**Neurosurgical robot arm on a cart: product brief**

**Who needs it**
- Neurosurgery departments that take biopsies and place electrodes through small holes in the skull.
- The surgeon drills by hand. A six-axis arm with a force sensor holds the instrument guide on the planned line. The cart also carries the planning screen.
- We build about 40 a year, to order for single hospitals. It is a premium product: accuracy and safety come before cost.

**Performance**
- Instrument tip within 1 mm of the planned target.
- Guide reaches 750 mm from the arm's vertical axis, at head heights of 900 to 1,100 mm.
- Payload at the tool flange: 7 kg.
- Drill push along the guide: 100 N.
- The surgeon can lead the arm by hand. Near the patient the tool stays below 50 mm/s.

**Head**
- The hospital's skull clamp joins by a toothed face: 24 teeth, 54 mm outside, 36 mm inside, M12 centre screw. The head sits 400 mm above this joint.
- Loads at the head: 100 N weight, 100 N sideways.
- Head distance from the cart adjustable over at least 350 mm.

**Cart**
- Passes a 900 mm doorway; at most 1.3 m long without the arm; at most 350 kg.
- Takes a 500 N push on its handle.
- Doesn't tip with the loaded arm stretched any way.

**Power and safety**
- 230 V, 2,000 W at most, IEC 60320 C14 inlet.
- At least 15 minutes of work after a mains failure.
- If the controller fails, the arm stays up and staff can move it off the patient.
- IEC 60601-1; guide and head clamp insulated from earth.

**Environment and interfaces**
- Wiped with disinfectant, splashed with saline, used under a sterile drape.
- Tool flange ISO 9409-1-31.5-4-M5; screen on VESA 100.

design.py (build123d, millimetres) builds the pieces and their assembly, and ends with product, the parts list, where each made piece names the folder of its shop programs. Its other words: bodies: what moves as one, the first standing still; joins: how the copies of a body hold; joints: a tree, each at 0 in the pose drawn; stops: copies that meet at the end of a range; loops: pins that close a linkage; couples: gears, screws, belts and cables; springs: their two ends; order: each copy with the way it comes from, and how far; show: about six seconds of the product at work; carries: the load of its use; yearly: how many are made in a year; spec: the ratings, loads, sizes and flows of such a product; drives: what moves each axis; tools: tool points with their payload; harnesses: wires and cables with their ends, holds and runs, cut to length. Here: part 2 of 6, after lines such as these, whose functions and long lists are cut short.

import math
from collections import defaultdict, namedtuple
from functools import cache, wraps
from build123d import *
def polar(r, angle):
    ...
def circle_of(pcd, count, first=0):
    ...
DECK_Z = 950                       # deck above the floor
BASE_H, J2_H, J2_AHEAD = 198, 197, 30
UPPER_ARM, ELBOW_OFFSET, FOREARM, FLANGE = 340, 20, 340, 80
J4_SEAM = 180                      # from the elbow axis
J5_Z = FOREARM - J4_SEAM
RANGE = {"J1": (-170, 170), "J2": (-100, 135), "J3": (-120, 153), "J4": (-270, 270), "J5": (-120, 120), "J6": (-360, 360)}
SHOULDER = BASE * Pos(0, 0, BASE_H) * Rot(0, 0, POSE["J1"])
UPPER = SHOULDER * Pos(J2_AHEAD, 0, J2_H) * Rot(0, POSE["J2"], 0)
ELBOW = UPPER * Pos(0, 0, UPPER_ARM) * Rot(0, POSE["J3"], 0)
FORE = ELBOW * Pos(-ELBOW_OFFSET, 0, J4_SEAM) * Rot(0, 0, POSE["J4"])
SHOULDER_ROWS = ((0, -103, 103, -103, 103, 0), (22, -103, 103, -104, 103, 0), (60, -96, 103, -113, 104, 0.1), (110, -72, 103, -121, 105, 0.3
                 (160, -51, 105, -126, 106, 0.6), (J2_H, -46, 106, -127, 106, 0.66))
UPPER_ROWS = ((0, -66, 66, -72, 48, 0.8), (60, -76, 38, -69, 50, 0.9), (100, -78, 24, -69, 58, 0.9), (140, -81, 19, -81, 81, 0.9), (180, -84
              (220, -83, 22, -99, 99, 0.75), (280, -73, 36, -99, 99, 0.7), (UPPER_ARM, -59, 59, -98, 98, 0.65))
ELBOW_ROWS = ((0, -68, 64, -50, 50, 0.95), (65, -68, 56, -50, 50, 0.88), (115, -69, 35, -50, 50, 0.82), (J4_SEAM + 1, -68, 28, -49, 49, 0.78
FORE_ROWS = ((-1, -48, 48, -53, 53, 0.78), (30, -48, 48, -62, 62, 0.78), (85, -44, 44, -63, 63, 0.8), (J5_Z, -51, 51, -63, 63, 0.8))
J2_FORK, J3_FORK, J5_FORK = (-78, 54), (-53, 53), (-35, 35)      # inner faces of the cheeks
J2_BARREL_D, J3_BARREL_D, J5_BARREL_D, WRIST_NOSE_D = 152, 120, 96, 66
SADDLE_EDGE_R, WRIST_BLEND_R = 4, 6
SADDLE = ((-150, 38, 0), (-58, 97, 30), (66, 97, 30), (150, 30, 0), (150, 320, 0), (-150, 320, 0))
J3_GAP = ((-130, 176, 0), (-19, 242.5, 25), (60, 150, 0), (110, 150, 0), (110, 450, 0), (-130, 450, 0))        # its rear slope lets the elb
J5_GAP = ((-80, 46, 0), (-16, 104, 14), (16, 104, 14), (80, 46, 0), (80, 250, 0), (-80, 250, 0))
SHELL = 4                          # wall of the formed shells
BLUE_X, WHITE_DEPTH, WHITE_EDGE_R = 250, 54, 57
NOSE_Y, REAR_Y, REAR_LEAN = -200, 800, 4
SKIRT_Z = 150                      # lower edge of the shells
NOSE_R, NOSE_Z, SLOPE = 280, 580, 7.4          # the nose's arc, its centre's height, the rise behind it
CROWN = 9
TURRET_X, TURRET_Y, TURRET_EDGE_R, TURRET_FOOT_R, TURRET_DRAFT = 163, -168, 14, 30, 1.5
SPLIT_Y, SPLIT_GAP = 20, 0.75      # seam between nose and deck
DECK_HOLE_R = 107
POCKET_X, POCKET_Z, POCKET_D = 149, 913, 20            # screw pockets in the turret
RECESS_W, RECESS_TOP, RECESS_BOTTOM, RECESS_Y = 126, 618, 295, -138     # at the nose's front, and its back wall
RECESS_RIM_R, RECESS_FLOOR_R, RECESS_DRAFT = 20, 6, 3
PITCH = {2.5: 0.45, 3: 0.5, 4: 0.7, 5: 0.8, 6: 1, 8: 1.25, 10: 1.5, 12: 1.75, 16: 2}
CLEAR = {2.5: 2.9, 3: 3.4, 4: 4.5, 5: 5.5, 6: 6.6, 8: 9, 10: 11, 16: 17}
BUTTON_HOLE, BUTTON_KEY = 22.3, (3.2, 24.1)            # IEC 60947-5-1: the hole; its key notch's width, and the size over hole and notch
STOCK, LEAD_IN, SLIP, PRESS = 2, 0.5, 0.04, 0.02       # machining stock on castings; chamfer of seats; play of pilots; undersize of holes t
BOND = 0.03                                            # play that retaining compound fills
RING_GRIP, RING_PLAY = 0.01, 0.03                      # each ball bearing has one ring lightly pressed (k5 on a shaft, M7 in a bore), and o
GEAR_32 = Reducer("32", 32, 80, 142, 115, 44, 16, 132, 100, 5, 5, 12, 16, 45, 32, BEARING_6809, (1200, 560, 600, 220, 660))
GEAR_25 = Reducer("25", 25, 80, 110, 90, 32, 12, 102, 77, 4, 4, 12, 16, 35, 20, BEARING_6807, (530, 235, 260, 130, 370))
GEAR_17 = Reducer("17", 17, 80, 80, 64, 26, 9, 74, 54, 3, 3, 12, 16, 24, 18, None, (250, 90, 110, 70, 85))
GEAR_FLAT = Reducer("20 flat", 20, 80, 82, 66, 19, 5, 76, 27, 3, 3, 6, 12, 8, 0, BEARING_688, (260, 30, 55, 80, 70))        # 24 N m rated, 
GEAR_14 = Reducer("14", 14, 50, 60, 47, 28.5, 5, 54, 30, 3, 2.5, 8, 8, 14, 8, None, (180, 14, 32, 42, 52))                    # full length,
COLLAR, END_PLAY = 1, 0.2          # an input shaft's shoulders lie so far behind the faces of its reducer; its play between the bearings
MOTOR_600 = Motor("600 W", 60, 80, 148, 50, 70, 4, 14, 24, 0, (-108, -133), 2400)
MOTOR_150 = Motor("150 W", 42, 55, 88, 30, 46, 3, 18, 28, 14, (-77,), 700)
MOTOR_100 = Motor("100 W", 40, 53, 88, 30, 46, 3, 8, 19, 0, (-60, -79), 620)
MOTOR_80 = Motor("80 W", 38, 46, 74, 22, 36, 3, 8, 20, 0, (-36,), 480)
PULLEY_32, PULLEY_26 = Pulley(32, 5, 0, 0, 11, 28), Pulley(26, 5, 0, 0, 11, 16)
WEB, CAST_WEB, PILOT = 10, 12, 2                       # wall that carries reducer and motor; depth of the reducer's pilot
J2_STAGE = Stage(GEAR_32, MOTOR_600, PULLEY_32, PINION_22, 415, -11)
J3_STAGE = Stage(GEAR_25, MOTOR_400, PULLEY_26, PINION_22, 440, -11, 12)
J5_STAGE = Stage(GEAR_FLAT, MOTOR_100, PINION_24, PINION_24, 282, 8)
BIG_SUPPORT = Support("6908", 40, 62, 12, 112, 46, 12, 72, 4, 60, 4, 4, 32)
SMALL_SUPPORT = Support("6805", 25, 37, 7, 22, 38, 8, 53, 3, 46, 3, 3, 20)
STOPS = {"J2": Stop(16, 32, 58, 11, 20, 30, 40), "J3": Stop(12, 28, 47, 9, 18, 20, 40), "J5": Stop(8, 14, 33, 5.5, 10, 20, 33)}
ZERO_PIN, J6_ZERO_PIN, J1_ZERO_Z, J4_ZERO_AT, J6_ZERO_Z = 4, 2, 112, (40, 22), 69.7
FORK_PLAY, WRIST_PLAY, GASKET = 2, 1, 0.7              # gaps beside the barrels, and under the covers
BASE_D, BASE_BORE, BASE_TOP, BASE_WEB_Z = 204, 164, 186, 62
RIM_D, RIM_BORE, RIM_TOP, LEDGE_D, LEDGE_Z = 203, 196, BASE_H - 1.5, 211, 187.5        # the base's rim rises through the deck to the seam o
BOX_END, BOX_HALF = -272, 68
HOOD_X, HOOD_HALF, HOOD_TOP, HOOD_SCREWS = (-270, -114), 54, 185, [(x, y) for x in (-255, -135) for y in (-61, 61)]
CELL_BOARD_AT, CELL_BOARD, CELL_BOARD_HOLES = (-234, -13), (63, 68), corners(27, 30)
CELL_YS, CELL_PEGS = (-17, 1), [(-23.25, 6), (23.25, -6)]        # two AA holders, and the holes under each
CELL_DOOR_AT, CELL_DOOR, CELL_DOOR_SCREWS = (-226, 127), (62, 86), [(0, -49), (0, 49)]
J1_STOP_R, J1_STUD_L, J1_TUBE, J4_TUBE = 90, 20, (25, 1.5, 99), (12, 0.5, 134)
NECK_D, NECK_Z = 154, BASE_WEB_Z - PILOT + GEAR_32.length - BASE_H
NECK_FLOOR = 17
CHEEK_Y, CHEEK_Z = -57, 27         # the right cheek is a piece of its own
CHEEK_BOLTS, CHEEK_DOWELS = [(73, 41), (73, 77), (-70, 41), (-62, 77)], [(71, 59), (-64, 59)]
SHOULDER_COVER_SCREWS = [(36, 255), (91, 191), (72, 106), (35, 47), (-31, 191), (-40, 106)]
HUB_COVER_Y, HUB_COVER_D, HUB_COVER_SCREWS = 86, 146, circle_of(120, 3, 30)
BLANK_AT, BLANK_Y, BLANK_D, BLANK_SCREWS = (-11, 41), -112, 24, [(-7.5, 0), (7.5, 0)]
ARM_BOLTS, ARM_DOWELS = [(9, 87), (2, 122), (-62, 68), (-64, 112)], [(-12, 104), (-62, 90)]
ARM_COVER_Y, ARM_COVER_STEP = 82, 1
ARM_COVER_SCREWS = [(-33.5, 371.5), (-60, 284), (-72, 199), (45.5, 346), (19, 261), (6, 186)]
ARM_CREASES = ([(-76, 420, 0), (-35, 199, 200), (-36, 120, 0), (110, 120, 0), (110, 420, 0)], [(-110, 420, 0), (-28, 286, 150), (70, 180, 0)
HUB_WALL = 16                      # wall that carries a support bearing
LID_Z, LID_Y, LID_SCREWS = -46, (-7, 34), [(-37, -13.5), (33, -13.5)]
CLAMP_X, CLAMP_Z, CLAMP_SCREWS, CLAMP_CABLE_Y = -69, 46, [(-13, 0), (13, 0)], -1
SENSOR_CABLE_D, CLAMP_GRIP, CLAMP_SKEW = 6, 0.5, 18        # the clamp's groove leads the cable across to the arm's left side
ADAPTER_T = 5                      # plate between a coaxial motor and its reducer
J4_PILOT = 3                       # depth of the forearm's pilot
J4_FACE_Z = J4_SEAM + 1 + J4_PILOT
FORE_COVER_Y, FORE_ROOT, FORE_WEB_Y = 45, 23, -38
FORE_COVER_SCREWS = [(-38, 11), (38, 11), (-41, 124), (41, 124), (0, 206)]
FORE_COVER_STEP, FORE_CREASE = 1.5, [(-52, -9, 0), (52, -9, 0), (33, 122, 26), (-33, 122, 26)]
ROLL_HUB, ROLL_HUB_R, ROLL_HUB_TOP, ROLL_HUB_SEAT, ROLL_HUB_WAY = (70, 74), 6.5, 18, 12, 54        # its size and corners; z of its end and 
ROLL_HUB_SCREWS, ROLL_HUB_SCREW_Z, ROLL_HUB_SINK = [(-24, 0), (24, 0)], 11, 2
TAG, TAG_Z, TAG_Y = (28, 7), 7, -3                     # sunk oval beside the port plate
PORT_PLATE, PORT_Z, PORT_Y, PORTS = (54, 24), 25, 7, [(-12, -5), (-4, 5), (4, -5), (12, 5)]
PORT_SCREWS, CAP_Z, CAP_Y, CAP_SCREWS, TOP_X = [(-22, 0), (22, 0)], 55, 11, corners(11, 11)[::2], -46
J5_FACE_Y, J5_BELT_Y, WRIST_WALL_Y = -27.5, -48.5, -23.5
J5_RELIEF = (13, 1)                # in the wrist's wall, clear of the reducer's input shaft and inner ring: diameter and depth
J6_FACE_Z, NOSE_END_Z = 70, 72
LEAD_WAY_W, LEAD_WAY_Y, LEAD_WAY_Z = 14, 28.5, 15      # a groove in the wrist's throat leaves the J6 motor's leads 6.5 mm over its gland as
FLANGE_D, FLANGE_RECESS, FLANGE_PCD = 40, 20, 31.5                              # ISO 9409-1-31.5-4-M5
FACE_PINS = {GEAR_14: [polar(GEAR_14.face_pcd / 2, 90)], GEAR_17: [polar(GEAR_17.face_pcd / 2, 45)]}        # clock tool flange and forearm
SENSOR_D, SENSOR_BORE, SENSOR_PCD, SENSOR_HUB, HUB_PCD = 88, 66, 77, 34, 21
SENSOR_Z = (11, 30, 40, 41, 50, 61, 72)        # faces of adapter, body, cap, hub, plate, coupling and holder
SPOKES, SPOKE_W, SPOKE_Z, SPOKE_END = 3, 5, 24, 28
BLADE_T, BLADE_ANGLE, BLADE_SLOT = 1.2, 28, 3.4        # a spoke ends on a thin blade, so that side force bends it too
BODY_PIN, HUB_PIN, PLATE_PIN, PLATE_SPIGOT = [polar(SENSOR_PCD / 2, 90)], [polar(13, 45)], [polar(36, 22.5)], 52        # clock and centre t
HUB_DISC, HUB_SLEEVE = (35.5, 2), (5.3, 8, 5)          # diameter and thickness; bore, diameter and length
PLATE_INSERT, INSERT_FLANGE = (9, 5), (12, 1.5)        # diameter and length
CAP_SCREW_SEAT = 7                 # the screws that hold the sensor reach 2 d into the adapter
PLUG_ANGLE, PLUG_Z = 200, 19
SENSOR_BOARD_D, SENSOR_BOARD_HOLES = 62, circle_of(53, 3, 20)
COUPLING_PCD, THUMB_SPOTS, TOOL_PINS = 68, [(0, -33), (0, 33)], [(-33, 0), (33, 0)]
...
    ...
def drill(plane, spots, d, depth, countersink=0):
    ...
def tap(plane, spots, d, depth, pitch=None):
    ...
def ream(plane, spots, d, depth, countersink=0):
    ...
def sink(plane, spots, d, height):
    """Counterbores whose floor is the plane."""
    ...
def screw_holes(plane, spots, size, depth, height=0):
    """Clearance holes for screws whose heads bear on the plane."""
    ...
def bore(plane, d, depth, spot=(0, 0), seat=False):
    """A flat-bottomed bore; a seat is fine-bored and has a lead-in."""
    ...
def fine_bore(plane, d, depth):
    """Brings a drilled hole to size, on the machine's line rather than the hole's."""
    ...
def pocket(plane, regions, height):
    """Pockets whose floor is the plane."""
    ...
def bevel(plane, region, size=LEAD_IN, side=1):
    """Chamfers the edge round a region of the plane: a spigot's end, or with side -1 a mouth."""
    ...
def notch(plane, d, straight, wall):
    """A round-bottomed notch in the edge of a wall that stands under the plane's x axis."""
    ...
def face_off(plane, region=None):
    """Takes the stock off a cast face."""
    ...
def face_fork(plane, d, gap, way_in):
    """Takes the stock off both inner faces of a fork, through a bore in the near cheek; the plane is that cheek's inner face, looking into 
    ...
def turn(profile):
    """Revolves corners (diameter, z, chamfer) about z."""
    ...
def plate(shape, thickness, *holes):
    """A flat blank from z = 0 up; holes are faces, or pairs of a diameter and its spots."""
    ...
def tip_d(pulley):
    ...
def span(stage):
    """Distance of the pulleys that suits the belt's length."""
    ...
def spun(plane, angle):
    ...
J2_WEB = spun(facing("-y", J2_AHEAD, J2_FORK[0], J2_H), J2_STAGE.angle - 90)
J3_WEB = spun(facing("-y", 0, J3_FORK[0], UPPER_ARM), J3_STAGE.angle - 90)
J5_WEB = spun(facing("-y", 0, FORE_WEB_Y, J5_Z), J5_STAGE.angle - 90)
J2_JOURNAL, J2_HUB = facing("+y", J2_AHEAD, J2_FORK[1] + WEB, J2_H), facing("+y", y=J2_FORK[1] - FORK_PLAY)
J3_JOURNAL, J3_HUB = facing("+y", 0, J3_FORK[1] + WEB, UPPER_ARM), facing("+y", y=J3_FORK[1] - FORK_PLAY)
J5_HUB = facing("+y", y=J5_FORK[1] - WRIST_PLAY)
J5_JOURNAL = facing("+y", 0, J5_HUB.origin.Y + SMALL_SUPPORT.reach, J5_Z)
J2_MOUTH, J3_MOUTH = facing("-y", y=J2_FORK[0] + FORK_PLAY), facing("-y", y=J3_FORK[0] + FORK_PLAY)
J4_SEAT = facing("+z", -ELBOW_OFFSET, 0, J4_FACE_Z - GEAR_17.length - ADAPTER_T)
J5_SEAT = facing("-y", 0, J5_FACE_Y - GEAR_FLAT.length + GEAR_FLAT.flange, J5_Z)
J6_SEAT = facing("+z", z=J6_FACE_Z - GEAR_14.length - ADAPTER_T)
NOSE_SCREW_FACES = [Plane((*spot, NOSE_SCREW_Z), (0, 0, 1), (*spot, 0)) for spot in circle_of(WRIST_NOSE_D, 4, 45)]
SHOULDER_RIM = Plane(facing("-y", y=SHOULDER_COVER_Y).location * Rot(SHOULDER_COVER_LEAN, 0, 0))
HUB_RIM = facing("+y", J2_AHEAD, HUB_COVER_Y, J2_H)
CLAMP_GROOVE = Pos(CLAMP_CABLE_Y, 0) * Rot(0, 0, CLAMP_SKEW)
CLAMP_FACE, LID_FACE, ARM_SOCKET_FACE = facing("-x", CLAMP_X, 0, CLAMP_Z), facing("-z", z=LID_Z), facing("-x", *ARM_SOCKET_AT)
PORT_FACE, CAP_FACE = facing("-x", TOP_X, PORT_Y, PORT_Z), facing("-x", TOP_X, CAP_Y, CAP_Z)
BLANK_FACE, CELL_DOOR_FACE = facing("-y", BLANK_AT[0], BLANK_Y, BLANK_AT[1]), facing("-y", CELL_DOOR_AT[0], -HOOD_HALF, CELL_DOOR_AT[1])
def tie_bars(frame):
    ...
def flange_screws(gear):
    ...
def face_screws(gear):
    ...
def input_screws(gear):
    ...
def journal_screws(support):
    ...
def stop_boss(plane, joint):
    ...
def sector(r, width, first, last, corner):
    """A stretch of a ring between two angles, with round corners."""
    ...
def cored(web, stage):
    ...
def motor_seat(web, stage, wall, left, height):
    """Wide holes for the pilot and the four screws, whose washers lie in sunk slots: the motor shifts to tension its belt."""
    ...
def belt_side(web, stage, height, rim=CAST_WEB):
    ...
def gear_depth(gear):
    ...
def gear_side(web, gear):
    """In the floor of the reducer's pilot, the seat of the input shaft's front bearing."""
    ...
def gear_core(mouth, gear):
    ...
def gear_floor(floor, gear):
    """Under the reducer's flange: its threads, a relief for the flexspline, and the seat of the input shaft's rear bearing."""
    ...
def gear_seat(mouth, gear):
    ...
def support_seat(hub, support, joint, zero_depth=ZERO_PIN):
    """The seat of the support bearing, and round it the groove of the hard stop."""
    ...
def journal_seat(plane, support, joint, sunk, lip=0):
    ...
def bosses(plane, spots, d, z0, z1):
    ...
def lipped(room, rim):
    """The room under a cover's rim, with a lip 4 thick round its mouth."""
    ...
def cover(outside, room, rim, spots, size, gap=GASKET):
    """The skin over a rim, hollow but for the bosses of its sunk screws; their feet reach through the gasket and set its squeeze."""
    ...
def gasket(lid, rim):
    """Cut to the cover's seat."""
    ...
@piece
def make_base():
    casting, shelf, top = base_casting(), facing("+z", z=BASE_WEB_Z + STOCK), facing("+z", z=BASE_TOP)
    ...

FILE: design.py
@piece
def make_motor_hood():
    shelf, plan = BASE_WEB_Z + STOCK, tile(*HOOD_X, -HOOD_HALF, HOOD_HALF, 8)
    with BuildPart() as part:
        add(prism(plan, "z", shelf, HOOD_TOP))
        add(prism(tile(HOOD_X[0] + 8, HOOD_X[1] - 12, 1 - BOX_HALF, BOX_HALF - 1, 5), "z", shelf, shelf + 3))
        cut(prism(inset(plan, 2.5), "z", shelf, HOOD_TOP - 2.5), *bosses(Plane.XY, HOOD_SCREWS, CLEAR[4], shelf, shelf + 3))
        add(bosses(CELL_DOOR_FACE, CELL_DOOR_SCREWS, 9, -6, 0))
        cut(above(CELL_DOOR_FACE, centred(CELL_DOOR, 6), 4, 1), *bosses(CELL_DOOR_FACE, CELL_DOOR_SCREWS, 4, -6, 0))
    return part.part


@piece
def make_cell_door():
    with BuildPart() as part:
        plate(centred((CELL_DOOR[0] + 8, CELL_DOOR[1] + 24), 6), PANEL_T, (CLEAR[3], CELL_DOOR_SCREWS))
    return part.part


def ring(outer, inner, thickness, *holes):
    with BuildPart() as part:
        plate(disc(outer), thickness, disc(inner), *holes)
    return part.part


@piece
def make_deck_seal():
    """The shells' edges squeeze it 15% against the base's rim."""
    return ring(2 * DECK_HOLE_R + 2, RIM_D, 5)


# ================================================================ shoulder
@cache
def shoulder_hull():
    """Shoulder and right cheek as one hollow body."""
    room = lipped(limb(SHOULDER_ROWS, 7), SHOULDER_RIM) & above(facing("+z", z=9))
    room -= [fork_gap(SADDLE, J2_FORK, 14, 5.5, CAST_WEB)]
    room -= [block(-150, 150, J2_FORK[0] + STOCK, J2_FORK[0] - CAST_WEB, CHEEK_Z + 0.5, 120)]
    room -= [prism([(60, 20, 6), (110, 20), (110, 100), (60, 100)], "y", -80, -34), prism([(-110, 20), (-60, 20, 6), (-48, 100), (-110, 100)], "y", -80, -34)]
    room -= bosses(SHOULDER_RIM, SHOULDER_COVER_SCREWS, 11, -20, 30) + bosses(HUB_RIM, HUB_COVER_SCREWS, 12, -24, STOCK)
    with BuildPart() as part:
        add(limb(SHOULDER_ROWS))
        cut(fork_gap(SADDLE, J2_FORK, 14))
        fillet(part.edges(Select.NEW), SADDLE_EDGE_R)
        cut(room)
    return part.part


@cache
def shoulder_casting():
    hull, floor = shoulder_hull(), NECK_Z + NECK_FLOOR
    lug = prism([(98, 0), (114, 0), (114, 20, 4), (98, 42)], "y", -9, 9)        # shows where J1 stands
    with BuildPart() as part:
        add(hull)
        cut(block(-200, 200, -200, CHEEK_Y - STOCK, CHEEK_Z, 400), rod(HUB_COVER_D - 2 * STOCK, STOCK, 50, HUB_RIM))
        add(lug.fillet(3.5, [e for e in lug.edges() if e.bounding_box().size.Y < 1 and e.center().X > 100 and e.center().Z > 1]))
        for angle in (RANGE["J2"][0] - 2, RANGE["J2"][1] + 2):                   # reliefs for the upper arm at both ends of its swing
            cut(Pos(J2_AHEAD, 0, J2_H) * Rot(0, angle, 0) * prism([(52, 72), (68, 118), (68, 130), (48, 130), (48, 72)], "x", -80, 23))
        add(rod(NECK_D, NECK_Z - 4 - STOCK, 0))
        add(prism(tile(NECK_D / 2 - 5, J1_STOP_R + 5, -7, 7, 2), "z", -9, 0))    # meets the base's buffer just past the ends of J1
        cut(turned([(0, floor), (62, floor), (76, floor - 7), (100, floor - 7), (116, floor), (NECK_D - 22, floor, 4), (NECK_D - 22, 12), (0, 12)]), rod(J1_TUBE[0] - 2 * STOCK, NECK_Z - 10, floor + 1),
            rod(GEAR_32.outer - 2 * STOCK, NECK_Z - 10, NECK_Z - STOCK), rod(BIG_SUPPORT.pilot - 2 * STOCK, -15, 5, J2_JOURNAL))
        add([*tie_bars(SHOULDER), stop_boss(J2_JOURNAL, "J2")])
    return part.part


@piece
def make_shoulder():
    casting, joint, neck = shoulder_casting(), facing("-y", y=CHEEK_Y), facing("-z", z=NECK_Z)
    with BuildPart() as part:
        add(casting)
        face_off(neck.offset(4))
        bore(neck.offset(4), GEAR_32.outer, 4, seat=True)
        gear_floor(neck, GEAR_32)
        bore(neck.offset(-COLLAR - GEAR_32.bearing.width - END_PLAY), GEAR_32.bearing.outer - 4, 1)        # clears the bearing's inner ring
        bore(neck, J1_TUBE[0] + 0.1, NECK_FLOOR + 1)
        ream(facing("+y", y=NECK_D / 2, z=J1_ZERO_Z - BASE_H), CENTRE, ZERO_PIN, ZERO_PIN)
        face_off(joint, outline(tile(-150, 150, CHEEK_Z + 0.5, 150)))
        tap(joint, CHEEK_BOLTS, 6, 14)
        ream(joint, CHEEK_DOWELS, 6 - PRESS, 10)
        bore(HUB_RIM.offset(22), HUB_COVER_D, 22)
        journal_seat(J2_JOURNAL, BIG_SUPPORT, "J2", STOPS["J2"].wall - WEB)
        tap(HUB_RIM, HUB_COVER_SCREWS, 4, 9)
    return part.part


@cache
def shoulder_cheek_casting():
    hull = shoulder_hull()
    with BuildPart() as part:
        add(hull & block(-200, 200, -200, CHEEK_Y + STOCK, CHEEK_Z + 1, 400))
        add(rod(GEAR_32.small + 19, -1, STOCK, behind(J2_WEB)))
        cut(above(SHOULDER_RIM.offset(STOCK)))
        cut(*cored(J2_WEB, J2_STAGE))
    return part.part


@piece
def make_shoulder_cheek():
    casting, joint = shoulder_cheek_casting(), facing("+y", y=CHEEK_Y)
    x, _, z = J2_WEB.from_local_coords((span(J2_STAGE), 0))
    half = MOTOR_600.side / 2 + 1
    with BuildPart() as part:
        add(casting)
        face_off(joint)
        face_off(behind(J2_WEB), disc(J2_BARREL_D + 10))
        bore(behind(J2_WEB), GEAR_32.small, PILOT, seat=True)
        gear_side(J2_WEB, GEAR_32)
        pocket(facing("+y", x, J2_FORK[0], z), [outline(tile(-half, half, -half, half + 12, 6.5))], STOCK)
        ream(joint, flipped(CHEEK_DOWELS), 6.02, 7)
        belt_side(J2_WEB, J2_STAGE, 20, 37)
        screw_holes(behind(joint, 8), CHEEK_BOLTS, 6, 9, 38)
        face_off(SHOULDER_RIM)
        tap(SHOULDER_RIM, SHOULDER_COVER_SCREWS, 4, 9)
    return part.part


@piece
def make_shoulder_cover():
    outside = (limb(SHOULDER_ROWS) & above(facing("+z", z=CHEEK_Z + 1))) + rod(BLANK_D, -12, 0, BLANK_FACE)
    with BuildPart() as part:
        cover(outside, limb(SHOULDER_ROWS, 3), SHOULDER_RIM, SHOULDER_COVER_SCREWS, 4)
        cut(*bosses(BLANK_FACE, BLANK_SCREWS, 2.3, -12, 0))
    return part.part


@piece
def make_shoulder_gasket():
    return gasket(make_shoulder_cover(), SHOULDER_RIM)


@piece
def make_hub_cover():
    with BuildPart() as part:
        cover(limb(SHOULDER_ROWS) & rod(HUB_COVER_D - 1, -5, 50, HUB_RIM), limb(SHOULDER_ROWS, 3), HUB_RIM, HUB_COVER_SCREWS, 4, 0)
    return part.part


@piece
def make_blanking_cap():
    with BuildPart() as part:
        turn([(0, 0), (BLANK_D, 0), (BLANK_D, 3.5, 1), (0, 3.5)])
        cut(*bosses(Plane.XY, BLANK_SCREWS, 3.2, 0, 4), block(-1, 1, -5, 5, 2.5, 4))
    return part.part


# ================================================================ upper arm
def arm_rim(side):
    return (facing("-y", y=-ARM_COVER_Y), ARM_COVER_SCREWS) if side < 0 else (facing("+y", y=ARM_COVER_Y), flipped(ARM_COVER_SCREWS))


@cache
def upper_arm_casting():
    across, inner = facing("+y"), J2_HUB.origin.Y - HUB_WALL
    seat_back = J2_MOUTH.origin.Y + gear_depth(GEAR_32) + 17
    room = lipped(limb(UPPER_ROWS, 7), arm_rim(1)[0]) - fork_gap(J3_GAP, J3_FORK, 10, 6, CAST_WEB)
    room -= [rod(J2_BARREL_D + 8, -99, seat_back, across), rod(J2_BARREL_D + 8, inner, 99, across)]
    room -= [prism(tile(-100, -52, 50, 122, 8), "y", -60, -30), prism([(-6, 70), (50, 70), (50, 132), (-8, 132, 8), (-24, 104, 8)], "y", -60, -30)]
    room -= bosses(*arm_rim(1), 11, -20, 30)
    with BuildPart() as part:
        add([limb(UPPER_ROWS), rod(J2_BARREL_D, -110, 110, across)])
        fillet([e for e in part.edges() if abs(math.hypot((e @ 0.5).X, (e @ 0.5).Z) - J2_BARREL_D / 2) < 0.01 and e.geom_type == GeomType.BSPLINE], 10)
        cut(above(facing("-y", y=J3_FORK[0] - STOCK)), above(facing("+y", y=ARM_COVER_Y + STOCK)), above(J2_HUB.offset(STOCK), disc(J2_BARREL_D + 24)))
        cut(fork_gap(J3_GAP, (J3_FORK[0] - 20, J3_FORK[1]), 10))
        add(rod(J2_BARREL_D, J2_MOUTH.origin.Y - STOCK, J2_HUB.origin.Y + STOCK, across))
        add(rod(18, -4, STOCK + 1, ARM_SOCKET_FACE))
        cut(room)
        cut(turned([(0, seat_back), (J2_BARREL_D - 16, seat_back, 4), (J2_BARREL_D - 16, inner, 4), (0, inner)], across))
        cut(*gear_core(J2_MOUTH, GEAR_32), rod(BIG_SUPPORT.outer - 6, -20, 5, J2_HUB), rod(BIG_SUPPORT.pilot - 2 * STOCK, -15, 5, J3_JOURNAL))
        add([*tie_bars(UPPER), stop_boss(J3_JOURNAL, "J3")])
    return part.part


@piece
def make_upper_arm():
    casting, joint = upper_arm_casting(), facing("-y", y=J3_FORK[0])
    rim, screws = arm_rim(1)
    with BuildPart() as part:
        add(casting)
        gear_seat(J2_MOUTH, GEAR_32)
        face_off(joint, (outline(tile(-130, 110, -20, 300)) - disc(J2_BARREL_D + 1)).face())
        tap(joint, ARM_BOLTS, 6, 14)
        ream(joint, ARM_DOWELS, 6 - PRESS, 10)
        face_off(rim)
        support_seat(J2_HUB, BIG_SUPPORT, "J2")
        journal_seat(J3_JOURNAL, BIG_SUPPORT, "J3", STOPS["J3"].wall - WEB, ARM_COVER_Y - J3_JOURNAL.origin.Y)
        tap(rim, screws, 4, 9)
        sink(ARM_SOCKET_FACE, CENTRE, 20, STOCK + 1)
        tap(ARM_SOCKET_FACE, CENTRE, 8, 10, 1)
    return part.part


@cache
def arm_cheek_casting():
    room = (lipped(limb(UPPER_ROWS, 5), arm_rim(-1)[0]) & above(J3_WEB.offset(CAST_WEB), disc(2 * span(J3_STAGE) + 72))) - bosses(*arm_rim(-1), 10, -20, 30)
    with BuildPart() as part:
        add(limb(UPPER_ROWS) & block(-200, 200, -ARM_COVER_Y - STOCK, J3_FORK[0] + STOCK, 40, 500))
        cut(rod(J2_BARREL_D + 3, 0, 99, facing("-y")), room)
        cut(*cored(J3_WEB, J3_STAGE))
    return part.part


@piece
def make_arm_cheek():
    casting, joint = arm_cheek_casting(), facing("+y", y=J3_FORK[0])
    rim, screws = arm_rim(-1)
    with BuildPart() as part:
        add(casting)
        face_off(joint)
        bore(behind(J3_WEB), GEAR_25.small, PILOT, seat=True)
        gear_side(J3_WEB, GEAR_25)
        ream(joint, flipped(ARM_DOWELS), 6.02, 7)
        face_off(rim)
        belt_side(J3_WEB, J3_STAGE, 24, ARM_COVER_Y + J3_FORK[0])
        screw_holes(behind(joint, 8), ARM_BOLTS, 6, 9, 18)
        tap(rim, screws, 4, 9)
    return part.part


def arm_cover(side):
    """Toward the elbow the cover rises by a step at each of two creases."""
    rim, screws = arm_rim(side)
    outside = limb(UPPER_ROWS) & above(rim.offset(-1))
    for k, crease in enumerate(ARM_CREASES, 1):
        outside += limb(UPPER_ROWS).moved(Pos(0, side * k * ARM_COVER_STEP, 0)) & prism(crease, "y", side * (ARM_COVER_Y - 2), side * 150)
    with BuildPart() as part:
        cover(outside, limb(UPPER_ROWS, 3), rim, screws, 4)
    return part.part


@piece
def make_arm_cover_right():
    return arm_cover(-1)


@piece
def make_arm_cover_left():
    return arm_cover(1)


@piece
def make_arm_gasket():
    return gasket(make_arm_cover_right(), arm_rim(-1)[0])


# ================================================================ elbow housing
@cache
def elbow_casting():
    across, half = facing("+y"), J3_HUB.origin.Y
    seat_back = gear_depth(GEAR_25) - half + 14
    room = limb(ELBOW_ROWS, 6, 0) & above(behind(J4_SEAT, 12))
    room -= [rod(J3_BARREL_D + 2, -99, seat_back, across), rod(J3_BARREL_D + 2, half - HUB_WALL, 99, across)]
    room -= [block(-80, 80, -99, seat_back, -80, 0)] + [block(x - 5 * side, x + 30 * side, -v - 6, -v + 6, LID_Z - 30, LID_Z + 12) for (x, v), side in zip(LID_SCREWS, (-1, 1))]
    with BuildPart() as part:
        add(limb(ELBOW_ROWS, 0, 0))
        add(rod(J3_BARREL_D, -half - STOCK, half + STOCK, across))
        add(above(CLAMP_FACE, outline(tile(-24, 24, -8, 8, 7)), 5, STOCK))
        cut(room)
        cut(*gear_core(J3_MOUTH, GEAR_25), rod(BIG_SUPPORT.outer - 6, -20, 5, J3_HUB))
        cut(rod(GEAR_17.outer - 2 * STOCK, STOCK, 50, J4_SEAT), rod(62, -15, 10, J4_SEAT), block(-80, 80, *LID_Y, LID_Z - STOCK, -80))
        add(tie_bars(ELBOW))
    return part.part


@piece
def make_elbow_housing():
    casting, front = elbow_casting(), facing("+z", -ELBOW_OFFSET, 0, J4_SEAM - 1)
    with BuildPart() as part:
        add(casting)
        gear_seat(J3_MOUTH, GEAR_25)
        support_seat(J3_HUB, BIG_SUPPORT, "J3")
        face_off(front)
        bore(front, GEAR_17.outer, front.origin.Z - J4_SEAT.origin.Z, seat=True)
        tap(J4_SEAT, flange_screws(GEAR_17), 3, 7.5)
        ream(front, [J4_ZERO_AT], ZERO_PIN, ZERO_PIN)
        face_off(LID_FACE, outline(tile(-80, 80, 0.5 - LID_Y[1], -0.5 - LID_Y[0])))
        tap(LID_FACE, LID_SCREWS, 3, 8)
        face_off(CLAMP_FACE, outline(tile(-40, 40, -22, 22)))
        tap(CLAMP_FACE, CLAMP_SCREWS, 5, 10)
    return part.part


@piece
def make_elbow_lid():
    with BuildPart() as part:
        cover(limb(ELBOW_ROWS, 0, 0) & block(-80, 80, LID_Y[0] + 1, LID_Y[1] - 1, -80, -20), limb(ELBOW_ROWS, 3, 0), LID_FACE, LID_SCREWS, 3, 0)
    return part.part


@piece
def make_cable_clamp():
    with BuildPart() as part:
        with BuildSketch() as plan:
            with Locations(*CLAMP_SCREWS):
                Circle(8)
            Rectangle(2 * CLAMP_SCREWS[1][0], 12)
            fillet([v for v in plan.vertices() if abs(v.Y) > 1], 5)
        extrude(amount=13)
        fillet(part.edges().group_by(Axis.Z)[-1], 2)
        width = SENSOR_CABLE_D + 0.2
        groove = prism(tile(-width / 2, width / 2, -9, SENSOR_CABLE_D - CLAMP_GRIP, width / 2), "y", -12, 12)
        cut(groove.moved(CLAMP_GROOVE), *bosses(Plane.XY, CLAMP_SCREWS, CLEAR[5], 0, 13))
    return part.part


# ================================================================ forearm
def fore_rim(side):
    return (facing("-y", y=-FORE_COVER_Y), FORE_COVER_SCREWS) if side < 0 else (facing("+y", y=FORE_COVER_Y), flipped(FORE_COVER_SCREWS))


def root_sides(y):
    return [facing("-y", y=-y, z=ROLL_HUB_SCREW_Z), facing("+y", y=y, z=ROLL_HUB_SCREW_Z)]


@piece
def make_forearm_hub():
    """The output flange of J4. Its square carries the torque; the forearm's two flanks are clamped on it, and hold 170 N m of bending."""
    size, face = (ROLL_HUB[0] - SLIP, ROLL_HUB[1] - SLIP), J4_FACE_Z - J4_SEAM
    top, under, square = Plane.XY.offset(ROLL_HUB_TOP), facing("-z", z=face - J4_PILOT), centred(size, ROLL_HUB_R + 1)
    with BuildPart() as part:
        add(above(behind(under), centred((size[0] + 2 * STOCK, size[1] + 2 * STOCK), 0), height=ROLL_HUB_TOP - under.origin.Z))
        pocket(Plane.XY.offset(face - 0.5), [(disc(140) - square).face()], ROLL_HUB_TOP - face + 0.5)
        bevel(top, square, 1)
        pocket(under.offset(-J4_PILOT), [(disc(140) - disc(GEAR_17.small + 5)).face()], J4_PILOT)
        bore(under, GEAR_17.small, J4_PILOT, seat=True)
        bore(top, 34, ROLL_HUB_TOP - ROLL_HUB_SEAT)
        screw_holes(Plane.XY.offset(ROLL_HUB_SEAT), face_screws(GEAR_17), 3, ROLL_HUB_SEAT - face + 0.5, ROLL_HUB_TOP - ROLL_HUB_SEAT)
        ream(under.offset(-J4_PILOT), FACE_PINS[GEAR_17], 3 - PRESS, 4)
        ream(under.offset(-J4_PILOT), CENTRE, J4_TUBE[0] + BOND, ROLL_HUB_SEAT - face + 1)
        for flank in root_sides(size[1] / 2):
            tap(flank, ROLL_HUB_SCREWS, 6, 12)
    return part.part


@cache
def forearm_casting():
    room = limb(FORE_ROWS, 5) & block(-60, 60, FORE_WEB_Y + STOCK, 70, FORE_ROOT, 120)
    room -= [prism(inset(J5_GAP, -5), "y", -80, 80)]
    room -= bosses(*fore_rim(1), 10, -14, 30) + [block(-60, TOP_X + 9, -24, 34, 0, 70)]
    with BuildPart() as part:
        add(limb(FORE_ROWS) & block(-60, 60, -FORE_COVER_Y - STOCK, FORE_COVER_Y + STOCK, -9, 300))
        add(above(CAP_FACE, outline(tile(-15, 15, -15, 15, 4)), 4, STOCK))
        cut(fork_gap(J5_GAP, J5_FORK, 5))
        add([rod(J5_BARREL_D, y, y - math.copysign(STOCK, y), facing("+y", z=J5_Z)) for y in J5_FORK])
        cut(room)
        cut(above(Plane.XY, centred((ROLL_HUB[0] - 2 * STOCK, ROLL_HUB[1] - 2 * STOCK), 5), 5, ROLL_HUB_TOP - STOCK), rod(ROLL_HUB_WAY, 0, FORE_ROOT + 1))
        cut(rod(GEAR_FLAT.small - 2, -10, 10, J5_SEAT), rod(SMALL_SUPPORT.pilot - 2 * STOCK, -10, 10, J5_JOURNAL))
        add(tie_bars(FORE))
    return part.part


@piece
def make_forearm():
    casting, root = forearm_casting(), facing("-z", z=1)
    x, _, z = J5_WEB.from_local_coords((span(J5_STAGE), 0))
    half, sunk = MOTOR_100.side / 2 + 2.5, J5_SEAT.origin.Y + FORE_COVER_Y
    with BuildPart() as part:
        add(casting)
        for rim, screws in (fore_rim(-1), fore_rim(1)):
            face_off(rim)
            tap(rim, screws, 3, 6.5)
        bore(J5_SEAT.offset(sunk), GEAR_FLAT.outer, sunk, seat=True)
        bore(J5_SEAT, GEAR_FLAT.small + 2, 8 + STOCK)
        face_fork(facing("-y", 0, J5_FORK[0], J5_Z), J5_BARREL_D + 5, J5_FORK[1] - J5_FORK[0], GEAR_FLAT.small + 2)
        tap(J5_SEAT, circle_of(GEAR_FLAT.flange_pcd, GEAR_FLAT.count), 3, 8)
        motor_seat(J5_WEB, J5_STAGE, FORE_COVER_Y + FORE_WEB_Y, 5, 2)
        journal_seat(J5_JOURNAL, SMALL_SUPPORT, "J5", FORE_COVER_Y - J5_JOURNAL.origin.Y)
        pocket(facing("+y", x, FORE_WEB_Y, z), [outline(tile(-half, half, -half, half, 10.5))], STOCK)
        face_off(root)
        pocket(facing("-z", z=ROLL_HUB_TOP), [centred(ROLL_HUB, ROLL_HUB_R)], ROLL_HUB_TOP - root.origin.Z)
        bevel(root, centred(ROLL_HUB, ROLL_HUB_R), side=-1)
        for seat in root_sides(FORE_COVER_Y - ROLL_HUB_SINK):
            screw_holes(seat, ROLL_HUB_SCREWS, 6, 9, ROLL_HUB_SINK)
        ream(root, flipped([J4_ZERO_AT]), ZERO_PIN, FORE_ROOT)
        pocket(facing("-x", TOP_X - 1, TAG_Y, TAG_Z), [centred(TAG, 3.4)], 2)
        pocket(PORT_FACE, [outline(tile(-PORT_PLATE[0] / 2 - 1, PORT_PLATE[0] / 2 + 1, -PORT_PLATE[1] / 2 - 1, PORT_PLATE[1] / 2 + 1, 5.5))], 3)
        pocket(CAP_FACE, [outline(tile(-17, 17, -17, 17, 5.5))], 3)
        tap(PORT_FACE, PORT_SCREWS, 3, 6.5)
        tap(CAP_FACE, CAP_SCREWS, 3, 6.5)
        drill(CAP_FACE, CENTRE, 16, 10)
    return part.part


def fore_cover(side):
    """Toward the elbow the cover stands proud by a step, which ends in a round tongue."""
    rim, screws = fore_rim(side)
    tongue = prism(FORE_CREASE, "y", side * (FORE_COVER_Y - 2), side * 150)
    outside = (limb(FORE_ROWS) & above(rim.offset(-1))) + (limb(FORE_ROWS).moved(Pos(0, side * FORE_COVER_STEP, 0)) & tongue)
    with BuildPart() as part:
        cover(outside & above(facing("+z", z=1)), limb(FORE_ROWS, 2.5) & above(facing("+z", z=4)), rim, screws, 3)
    return part.part


@piece
def make_forearm_cover():
    return fore_cover(-1)


@piece
def make_forearm_gasket():
    return gasket(make_forearm_cover(), fore_rim(-1)[0])

@piece
def make_port_plate():
    with BuildPart() as part:
        extrude(outline(tile(-PORT_PLATE[0] / 2, PORT_PLATE[0] / 2, -PORT_PLATE[1] / 2, PORT_PLATE[1] / 2, 4.5)), 3)
        with Locations(*[(*spot, 3) for spot in PORTS]):
            Cylinder(4, 4)
            Cylinder(1.5, 4, mode=Mode.SUBTRACT)
        cut(*bosses(Plane.XY, PORT_SCREWS, CLEAR[3], 0, 3))
    return part.part


@piece
def make_socket_cap():
    with BuildPart() as part:
        extrude(outline(tile(-15, 15, -15, 15, 4)), 3)
        turn([(0, 3), (19, 3), (19, 7), (23, 8), (23, 14, 1), (0, 14)])
        with Locations((0, 0, 11)), PolarLocations(12, 12):
            Cylinder(1.2, 8, mode=Mode.SUBTRACT)
        cut(rod(15, 0, 11), *bosses(Plane.XY, CAP_SCREWS, CLEAR[3], 0, 3))
    return part.part


# ================================================================ wrist
@cache
def wrist_casting():
    across, half = facing("+y"), J5_HUB.origin.Y + STOCK
    with BuildPart() as part:
        add(turned([(0, -half), (J5_BARREL_D, -half, 9), (J5_BARREL_D, half, 9), (0, half)], across))
        add(rod(WRIST_NOSE_D, 0, NOSE_END_Z + STOCK))
        fillet(part.edges(Select.NEW), WRIST_BLEND_R)
        cut(turned([(0, WRIST_WALL_Y + 1), (J5_BARREL_D - 9, WRIST_WALL_Y + 1, 4), (J5_BARREL_D - 9, 25, 4), (0, 25)], across))
        cut(turned([(0, 10), (MOTOR_80.corner + 1.5, 10), (MOTOR_80.corner + 1.5, J6_SEAT.origin.Z + STOCK), (GEAR_14.outer - 2 * STOCK, J6_SEAT.origin.Z + STOCK),
                    (GEAR_14.outer - 2 * STOCK, 80), (0, 80)]), rod(SMALL_SUPPORT.outer - 4, -12, 5, J5_HUB))
        add(turned([(MOTOR_80.corner + 1.5, 25), (WRIST_NOSE_D - 1, 25), (WRIST_NOSE_D - 1, J6_SEAT.origin.Z + STOCK), (MOTOR_80.corner + 1.5, J6_SEAT.origin.Z + STOCK)]))
    return part.part


@piece
def make_wrist_body():
    casting, right, front = wrist_casting(), facing("-y", y=J5_FORK[0] + WRIST_PLAY), facing("+z", z=NOSE_END_Z)
    with BuildPart() as part:
        add(casting)
        face_off(right)
        bore(right, GEAR_FLAT.small, J5_FACE_Y - right.origin.Y, seat=True)
        bore(facing("-y", y=J5_FACE_Y), *J5_RELIEF)
        drill(facing("-y", y=J5_FACE_Y), face_screws(GEAR_FLAT), CLEAR[3], 6)
        support_seat(J5_HUB, SMALL_SUPPORT, "J5", 2.5)
        bore(J5_HUB, SMALL_SUPPORT.outer - 3, J5_HUB.origin.Y - WRIST_WALL_Y)
        face_off(front)
        bore(front, GEAR_14.outer, NOSE_END_Z - J6_SEAT.origin.Z, seat=True)
        pocket(facing("+z", z=LEAD_WAY_Z), [outline(tile(-LEAD_WAY_W / 2, LEAD_WAY_W / 2, 8, LEAD_WAY_Y, 6.5))], J6_SEAT.origin.Z + STOCK - LEAD_WAY_Z)
        tap(J6_SEAT, flange_screws(GEAR_14), 3, 7.5)
        ream(facing("+x", WRIST_NOSE_D / 2, 0, J6_ZERO_Z), CENTRE, J6_ZERO_PIN, 4)
        for face in NOSE_SCREW_FACES:
            tap(face, CENTRE, 4, 5)
    return part.part


@piece
def make_tool_flange():
    """ISO 9409-1-31.5-4-M5; z = 0 is its face."""
    back = J6_FACE_Z - FLANGE
    with BuildPart() as part:
        turn([(0, back), (GEAR_14.small, back), (GEAR_14.small, back - 2.5, 0.3), (GEAR_14.outer - 1, back - 2.5, 0.3), (GEAR_14.outer - 1, NOSE_END_Z - FLANGE, 0.5),
              (FLANGE_D - 0.02, NOSE_END_Z - FLANGE), (FLANGE_D - 0.02, 0, 0.5), (FLANGE_RECESS, 0, 0.5), (FLANGE_RECESS, -6), (0, -6)])
        tap(Plane.XY, circle_of(FLANGE_PCD, 4, 45), 5, 2 - back)
        ream(Plane.XY, [(FLANGE_PCD / 2, 0)], 5, 7)        # H7
        screw_holes(Plane.XY.offset(-3), face_screws(GEAR_14), GEAR_14.face_screw, 8, 3)
        ream(facing("-z", z=back), FACE_PINS[GEAR_14], 3 - PRESS, 4)
        ream(facing("+x", (GEAR_14.outer - 1) / 2, 0, J6_ZERO_Z - FLANGE), CENTRE, J6_ZERO_PIN, 3)
    return part.part


# ================================================================ made parts of the drives
@piece
def make_belt_rim_32():
    return ring(round(tip_d(PULLEY_32) + 5), PULLEY_32.bore, 1.5, (CLEAR[3], input_screws(GEAR_32)))


@piece
def make_belt_rim_26():
    return ring(round(tip_d(PULLEY_26) + 5), PULLEY_26.bore, 1.5, (CLEAR[3], input_screws(GEAR_25)))


def journal(s):
    """Hollow, for the harness. The reducer alone locates the link: the inner ring slips on, and stands a millimetre off the shoulder."""
    tip, seat = -s.reach - s.width, s.bore - RING_PLAY
    with BuildPart() as part:
        turn([(s.way, tip, 1), (seat, tip, 0.5), (seat, 1 - s.reach),
              (s.pilot - SLIP, 1 - s.reach, 0.3), (s.pilot - SLIP, 0), (s.flange, 0, 0.3), (s.flange, s.flange_t, 0.5), (s.way, s.flange_t, 2)])
        screw_holes(Plane.XY.offset(s.flange_t), journal_screws(s), s.screw, s.flange_t + 1)
    return part.part


@piece
def make_journal_6908():
    return journal(BIG_SUPPORT)


@piece
def make_journal_6805():
    return journal(SMALL_SUPPORT)


def adapter(gear, motor):
    """Centres a motor behind its reducer; the reducer's screws pass through it."""
    top = Plane.XY.offset(ADAPTER_T)
    with BuildPart() as part:
        turn([(motor.pilot, 0, 0.3), (gear.outer - SLIP, 0, 0.5), (gear.outer - SLIP, ADAPTER_T, 0.3), (motor.pilot, ADAPTER_T, 0.3)])
        drill(top, flange_screws(gear), CLEAR[3], ADAPTER_T + 1)
        drill(top, circle_of(motor.pcd, 4, 45), CLEAR[3], ADAPTER_T + 1, countersink=6.9)
    return part.part


@piece
def make_motor_plate_17():
    return adapter(GEAR_17, MOTOR_150)


@piece
def make_motor_plate_14():
    return adapter(GEAR_14, MOTOR_80)


# ================================================================ force sensor and guide, on the flange's axis
SENSOR_SCREWS, HUB_SCREWS, COUPLING_SCREWS = circle_of(SENSOR_PCD, 4, 65), circle_of(HUB_PCD, 4), circle_of(COUPLING_PCD, 4, 45)
PLUG_FACE = Plane((*polar(SENSOR_D / 2 - 1, PLUG_ANGLE), PLUG_Z), (0, 0, 1), (*polar(1, PLUG_ANGLE), 0))
SPOKE_ANGLES = [PLUG_ANGLE + 60 + 360 * k / SPOKES for k in range(SPOKES)]
GAUGE_PLUG_ANGLES = [angle + 35 for angle in SPOKE_ANGLES]


@piece
def make_sensor_adapter():
    top = SENSOR_Z[0]
    with BuildPart() as part:
        turn([(12, 0), (FLANGE_D, 0), (FLANGE_D, -3, 0.5), (SENSOR_D - 4, -3), (SENSOR_D, 0), (SENSOR_D, top, 0.3), (SENSOR_BORE - SLIP, top), (SENSOR_BORE - SLIP, top + 1.5, 0.3), (12, top + 1.5)])
        screw_holes(Plane.XY.offset(5), circle_of(FLANGE_PCD, 4, 45), 5, 6, top - 3.5)
        ream(Plane.XY.offset(top + 1.5), [(FLANGE_PCD / 2, 0)], 5 - PRESS, top + 2)
        tap(Plane.XY.offset(top), SENSOR_SCREWS, 4, 9.5)
        ream(Plane.XY.offset(top), BODY_PIN, 4 - PRESS, 5)
        tap(Plane.XY.offset(top + 1.5), SENSOR_BOARD_HOLES, 2.5, 6.5)
    return part.part


@piece
def make_sensor_body():
    """A ring that carries the tool's hub on three gauged spokes, and on nothing else. Rated 400 N and 15 N m, at 130 MPa; 1 microstrain a newton along its axis."""
    low, high, hub_top = SENSOR_Z[0], SENSOR_Z[1], SENSOR_Z[3] + 2
    windows = disc(2 * SPOKE_END) - disc(SENSOR_HUB + 1) - [Rot(0, 0, a) * outline(tile(0, 50, -SPOKE_W / 2, SPOKE_W / 2)) for a in SPOKE_ANGLES]
    windows = [w.fillet_2d(2.1, [v for v in w.vertices() if abs(v.Y) > 0.01]) for w in windows.faces()]
    windows += [sector(SPOKE_END + BLADE_T + BLADE_SLOT / 2, BLADE_SLOT, a - BLADE_ANGLE, a + BLADE_ANGLE, 1.6) for a in SPOKE_ANGLES]
    with BuildPart() as part:
        turn([(10, SPOKE_Z), (SENSOR_BORE, SPOKE_Z), (SENSOR_BORE, low, 0.5), (SENSOR_D, low, 0.3), (SENSOR_D, high, 0.6), (SENSOR_HUB - SLIP, high), (SENSOR_HUB - SLIP, hub_top, 0.5), (10, hub_top)])
        pocket(behind(Plane.XY.offset(high + 0.5)), [w.mirror(Plane.XZ) for w in windows], high + 0.5 - SPOKE_Z)
        drill(Plane.XY.offset(high), SENSOR_SCREWS, CLEAR[4], high - low + 1)
        tap(Plane.XY.offset(hub_top), HUB_SCREWS, 5, 11)
        ream(Plane.XY.offset(hub_top), HUB_PIN, 4 - PRESS, 5.5)
        ream(facing("-z", z=low), flipped(BODY_PIN), 4.02, 6)
        sink(PLUG_FACE, CENTRE, 18, 1)
        tap(PLUG_FACE, CENTRE, 8, 13, 1)
    return part.part


@piece
def make_sensor_cap():
    low, high = SENSOR_Z[1:3]
    with BuildPart() as part:
        turn([(SENSOR_HUB + 2, high - 3), (SENSOR_BORE, high - 3), (SENSOR_BORE, low, 0.3), (SENSOR_D, low, 0.6), (SENSOR_D, high, 0.3), (SENSOR_HUB + 2, high)])
        screw_holes(Plane.XY.offset(high - CAP_SCREW_SEAT), SENSOR_SCREWS, 4, 4, CAP_SCREW_SEAT)
    return part.part


@piece
def make_sensor_plate():
    """Insulates coupling and guide from the arm: no screw or pin reaches from one side to the other, and 8 mm of surface and 3 of air lie between their metal."""
    low, high = SENSOR_Z[3:5]
    floor, recess_d, flange = low + 2 + HUB_SLEEVE[2], HUB_DISC[0] + 0.5, high - PLATE_INSERT[1]
    with BuildPart() as part:
        turn([(0, low + 2), (SENSOR_HUB, low + 2), (SENSOR_HUB, low, 0.3), (SENSOR_D, low, 0.3), (SENSOR_D, high, 0.6), (PLATE_SPIGOT - SLIP, high), (PLATE_SPIGOT - SLIP, high + 3, 0.5),
              (recess_d, high + 3, 0.3), (recess_d, floor), (0, floor)])
        drill(Plane.XY.offset(floor), HUB_SCREWS, HUB_SLEEVE[1] + 0.1, HUB_SLEEVE[2] + 1)
        drill(Plane.XY.offset(high), COUPLING_SCREWS, PLATE_INSERT[0] + 0.1, high - low + 1)
        sink(facing("-z", z=flange), COUPLING_SCREWS, INSERT_FLANGE[0] + 0.5, flange - low)
        ream(Plane.XY.offset(high), PLATE_PIN, 4 - PRESS, 5)
        ream(facing("-z", z=low + 2), flipped(HUB_PIN), 4.01, 5.5)
    return part.part


@piece
def make_hub_disc():
    """Lies on the four sleeves, and holds the sensor plate on the hub with its whole face."""
    with BuildPart() as part:
        plate(disc(HUB_DISC[0]), HUB_DISC[1], (CLEAR[5], HUB_SCREWS))
    return part.part


@piece
def make_tool_coupling():
    low, high = SENSOR_Z[4:6]
    with BuildPart() as part:
        turn([(0, low + 8), (PLATE_SPIGOT, low + 8), (PLATE_SPIGOT, low, 0.3), (SENSOR_D, low, 0.6), (SENSOR_D, high, 0.6), (0, high)])
        screw_holes(Plane.XY.offset(high - 6), COUPLING_SCREWS, 5, 6, 6)
        tap(Plane.XY.offset(high), THUMB_SPOTS, 5, 13)
        ream(Plane.XY.offset(high), TOOL_PINS, 5 - PRESS, 7)
        ream(facing("-z", z=low), flipped(PLATE_PIN), 4.02, 6)
    return part.part


@piece
def make_guide_holder():
    low, high = SENSOR_Z[5:7]
    seat = GUIDE_Z - GUIDE_D / 2 + MORTISE
    tenon = centred((TENON[0] - SLIP, TENON[1] - SLIP), TENON_R)
    with BuildPart() as part:
        turn([(0, low), (SENSOR_D, low, 0.6), (SENSOR_D, high, 1), (POST_D + 8, high), (POST_D - SLIP, high + 4), (POST_D - SLIP, seat, 0.3), (0, seat)])
        pocket(Plane.XY.offset(seat - TENON_L), [(disc(POST_D + 20) - tenon).face()], TENON_L)
        drill(Plane.XY.offset(high), THUMB_SPOTS, CLEAR[5], 12)
        ream(behind(Plane.XY.offset(low)), TOOL_PINS, 5.02, 6)
    return part.part


@piece
def make_guide_barrel():
    """Its bore is the guide's line, and is bored after welding from the holder's face and dowel holes, so that all guides share it; +x points away from the flange."""
    ends, nose = (facing("-z", z=-GUIDE_L / 2), facing("+z", z=GUIDE_L / 2)), facing("+x", GUIDE_NOSE)
    height = GUIDE_NOSE - 3
    with BuildPart() as part:
        Cylinder(GUIDE_D / 2, GUIDE_L, rotation=(0, 0, 180))
        add(turned([(0, 0), (GUIDE_NOSE_D, 0), (GUIDE_NOSE_D + 2 * height * math.tan(math.radians(GUIDE_TAPER)), -height), (0, -height)], spun(nose, 90)))
        fillet(part.edges(Select.NEW), GUIDE_BLEND_R)
        pocket(facing("-x", MORTISE - GUIDE_D / 2), [centred(TENON[::-1], TENON_R)], MORTISE)
        drill(ends[0], CENTRE, SLEEVE_D - 0.5, GUIDE_L + 1, countersink=SLEEVE_D + 1)
        fine_bore(ends[1], SLEEVE_D, GUIDE_L + 1)
        bevel(ends[1], disc(SLEEVE_D), side=-1)
        for face in ends:
            bevel(face, disc(GUIDE_D), 1)
        drill(nose, CENTRE, CLEAR[SLEEVE_SCREW], 6)
        tap(nose, CENTRE, SLEEVE_SCREW, GUIDE_NOSE - SLEEVE_D / 2 + 3)
    return part.part


@piece
def make_guide_sleeve():
    mouth = -GUIDE_L / 2 - GUIDE_MOUTH
    with BuildPart() as part:
        turn([(SLEEVE_BORE, mouth, 0.3), (SLEEVE_D - 0.02, mouth, 0.5), (SLEEVE_D - 0.02, 0), (SLEEVE_HEAD[0], 0, 0.3), (*SLEEVE_HEAD, 1), (SLEEVE_BORE, SLEEVE_HEAD[1], 2)])       # f6 in the barrel's H7
    return part.part


def thread(d, start, end):
    """An outside thread from the tip at start; it is drawn plain."""
    FEATURES[-1].append(Feature("thread", d=d, more=(start, end, PITCH[d])))


def knurl(d, z):
    """Pressed in about z; it is drawn plain."""
    FEATURES[-1].append(Feature("knurl", d=d, more=z))


THUMB_L, STUD_L, STUD_PLAIN = 18, GUIDE_NOSE - SLEEVE_D / 2 + 1, 4        # the clamp screw's head stands 1 off the cone when its tip bears


@piece
def make_thumb_screw():
    with BuildPart() as part:
        turn([(0, -THUMB_L), (5, -THUMB_L, 0.6), (5, 0), (9, 0), (9, 5), (14, 5, 0.5), (14, 12, 1), (0, 12)])
        thread(5, -THUMB_L, -4)
        knurl(14, 8.5)
    return part.part


@piece
def make_sleeve_screw():
    with BuildPart() as part:
        turn([(0, -STUD_L), (SLEEVE_SCREW, -STUD_L, 0.7), (SLEEVE_SCREW, 0), (SLEEVE_KNOB[0], 0, 0.5), (*SLEEVE_KNOB, 1), (0, SLEEVE_KNOB[1])])
        thread(SLEEVE_SCREW, -STUD_L, -STUD_PLAIN)
        knurl(SLEEVE_KNOB[0], SLEEVE_KNOB[1] / 2)
    return part.part


# ================================================================ bare boards
def board(shape, *holes):
    with BuildPart() as part:
        plate(shape, 1.6, *holes)
    return part.part


def centred(size, radius):
    return outline(tile(-size[0] / 2, size[0] / 2, -size[1] / 2, size[1] / 2, radius))


@piece
def make_sensor_board():
    return board(disc(SENSOR_BOARD_D), (2.7, SENSOR_BOARD_HOLES))


@piece
def make_backup_board():
    return board(centred(CELL_BOARD, 2), (3.2, CELL_BOARD_HOLES), *[(2.6, shifted(CELL_PEGS, (0, y))) for y in CELL_YS])


@piece
def make_safety_board():
    return board(centred(STOP_BOARD, 2), (3.2, STOP_BOARD_HOLES))


# ================================================================ shells of the cart
def flank_z(y):
    """Height of the seam between the blue and the white shells, behind the nose's arc."""
    slope = math.radians(SLOPE)
    return NOSE_Z + NOSE_R / math.cos(slope) + (y - NOSE_Y - NOSE_R) * math.tan(slope)


def rear_y(z):
    return REAR_Y + (flank_z(REAR_Y) - z) * math.tan(math.radians(REAR_LEAN))


CROWN_R = (BLUE_X ** 2 + CROWN ** 2) / (2 * CROWN)


@cache
def nose_body(wall=0):
    """The blue nose with its turret, wider and longer than the shell; with a wall, its inside."""
    half, centre_y, ridge = BLUE_X + 30, NOSE_Y + NOSE_R, NOSE_Y - CROWN + wall
    edge = ridge + CROWN_R - wall - math.sqrt((CROWN_R - wall) ** 2 - half ** 2)
    with BuildPart() as nose:
        with BuildSketch(Plane.XY.offset(NOSE_Z)) as crown:
            with BuildLine():
                ThreePointArc((-half, edge), (0, ridge), (half, edge))
                Polyline((half, edge), (half, centre_y), (-half, centre_y), (-half, edge))
            make_face()
        extrude(amount=NOSE_Z - SKIRT_Z + 30, dir=(0, 0, -1))
        revolve(crown.sketch, Axis((0, centre_y, NOSE_Z), (-1, 0, 0)), 90)
        plans = []
        for z in (NOSE_Z + 20, DECK_Z + 10):
            grown = (DECK_Z - z) * math.tan(math.radians(TURRET_DRAFT)) - wall
            x, y = TURRET_X + 1.5 + grown, TURRET_Y - grown
            right, _, _, left = quarters(z, -x, x, y, 2 * centre_y - y, 0.4)
            plans.append(Wire([left, right, Edge.make_line((x, centre_y, z), (-x, centre_y, z))]))
        top = Plane(Pos(0, SPLIT_Y, DECK_Z - wall) * Rot(1.2, 0, 0))            # falls to the front for draft
        add(Solid.make_loft(plans, ruled=True) - above(top))
        foot = [e for e in nose.edges() if abs(e.center().X) < BLUE_X and e.center().Y < centre_y - 1 and e.center().Z > NOSE_Z + 1 and e.bounding_box().max.Z < DECK_Z - 20]
        fillet(foot, TURRET_FOOT_R + wall)
        fillet([e for e in nose.faces().sort_by(Axis.Z)[-1].edges() if e.center().Y < centre_y - 1], TURRET_EDGE_R - wall)
    return nose.part


@cache
def deck_body(wall=0):
    """The blue deck behind the turret: a level ridge between two rising flanks."""
    half, sections = BLUE_X + 30, []
    for k in range(9):
        y = SPLIT_Y - 30 + (REAR_Y - SPLIT_Y + 40) * k / 8
        flank = lambda x: min(flank_z(y), DECK_Z - 11) + CROWN * (1 - (x / BLUE_X) ** 2)
        spread = 36 * (k / 8) ** 2                     # the ridge's side flattens toward the rear
        foot = TURRET_X + (DECK_Z - flank(TURRET_X)) * math.tan(math.radians(TURRET_DRAFT)) + spread
        side = [(half, DECK_Z - 160, 0), (half, flank(half), 0), (foot, flank(foot), TURRET_FOOT_R + spread ** 3 / 250), (TURRET_X, DECK_Z, TURRET_EDGE_R)]
        sections.append(outline(inset(side + [(-x, z, r) for x, z, r in side[::-1]], wall), Plane.XZ.offset(-y)).outer_wire())
    return Solid.make_loft(sections)


@cache
def side_body(wall=0):
    """A white side shell, lying on its seam; x is the cart's y, y its z."""
    corner = WHITE_EDGE_R + 3
    shape = [(NOSE_Y, SKIRT_Z, corner), (rear_y(SKIRT_Z), SKIRT_Z, corner), (REAR_Y, flank_z(REAR_Y), corner), (NOSE_Y, flank_z(NOSE_Y), NOSE_R)]
    slab = prism(inset(shape, wall), "z", -20, WHITE_DEPTH - wall)
    return slab.fillet(WHITE_EDGE_R - wall, slab.edges().group_by(Axis.Z)[-1])


PANEL_BOTTOM = FLOOR_Z + 3
# The rear panel's inner face, looking backward; u runs to -x.
PANEL = Plane((0, rear_y(PANEL_BOTTOM) - 22, PANEL_BOTTOM), (-1, 0, 0), (0, *polar(1, REAR_LEAN)))
DECK_END = REAR_Y - 16
NOSE_FRONT = facing("-y", y=NOSE_Y - CROWN)
SHELL_INSIDE_X = BLUE_X + 1 + WHITE_DEPTH - SHELL


def recess(y, wall):
    """The arch's outline at a depth in the nose."""
    grown = wall - (y - NOSE_FRONT.origin.Y) * math.tan(math.radians(RECESS_DRAFT))
    return outline(inset(tile(-RECESS_W / 2, RECESS_W / 2, RECESS_BOTTOM, RECESS_TOP, RECESS_W / 2), -grown), Plane.XZ.offset(-y))


@cache
def nose_form(wall=0):
    """The nose with its arched recess, whose rim rolls into the crown; with a wall, its inside."""
    body, floor = nose_body(wall), RECESS_Y + wall
    with BuildPart() as part:
        add(body)
        loft([recess(NOSE_FRONT.origin.Y - 10, wall), recess(floor, wall)], ruled=True, mode=Mode.SUBTRACT)
        fillet(part.edges(Select.NEW).filter_by(lambda e: e.bounding_box().max.Y < floor - 1), RECESS_RIM_R - wall)
        fillet(part.faces().filter_by(Plane.XZ).sort_by(Axis.Y)[0].edges(), RECESS_FLOOR_R + wall)
    return part.part


# Two feet on the floor plate stand against the nose's inside; x points out through the shell
NOSE_FEET = [Pos(0, NOSE_FRONT.origin.Y + CROWN_R, FLOOR_TOP) * Rot(0, 0, side * math.degrees(math.asin(NOSE_FOOT_X / CROWN_R)) - 90) * Pos(CROWN_R - SHELL - 0.1, 0, 0) for side in (-1, 1)]
NOSE_FOOT_FACE = facing("+x", z=NOSE_FOOT_H - 15)


@piece
def make_nose_shell():
    outside, inside, back = nose_form(), nose_form(SHELL), facing("-y", y=RECESS_Y)
    with BuildPart() as part:
        add(outside & block(-BLUE_X, BLUE_X, -400, SPLIT_Y, FLOOR_Z, 1000))
        cut(inside)
        pocket(back.offset(-SHELL - 1), [outline(tile(*opening, 8.5)) for opening in (BEAM_WINDOW, LEVER_SLOT)], SHELL + 2)
        drill(back, [(0, KNOB_Z)], KNOB_THREAD + 2, SHELL + 1)
        drill(NOSE_FRONT, [at(foot * NOSE_FOOT_FACE.location, 0, 0, 0)[::2] for foot in NOSE_FEET], CLEAR[6], 2 * SHELL)
        sink(facing("-y", y=-24), [(-POCKET_X, POCKET_Z), (POCKET_X, POCKET_Z)], POCKET_D, 92)
        notch(facing("+y", y=SPLIT_Y, z=DECK_Z - SHELL + 0.5), 2 * DECK_HOLE_R, SPLIT_Y, SHELL)
    return part.part


def button_key(play=0):
    """The notch that keeps a 22 mm button from turning; with play, the button's lug."""
    half = BUTTON_KEY[0] / 2 - play
    return outline(tile(-half, half, 7, BUTTON_KEY[1] - BUTTON_HOLE / 2 - play, half))
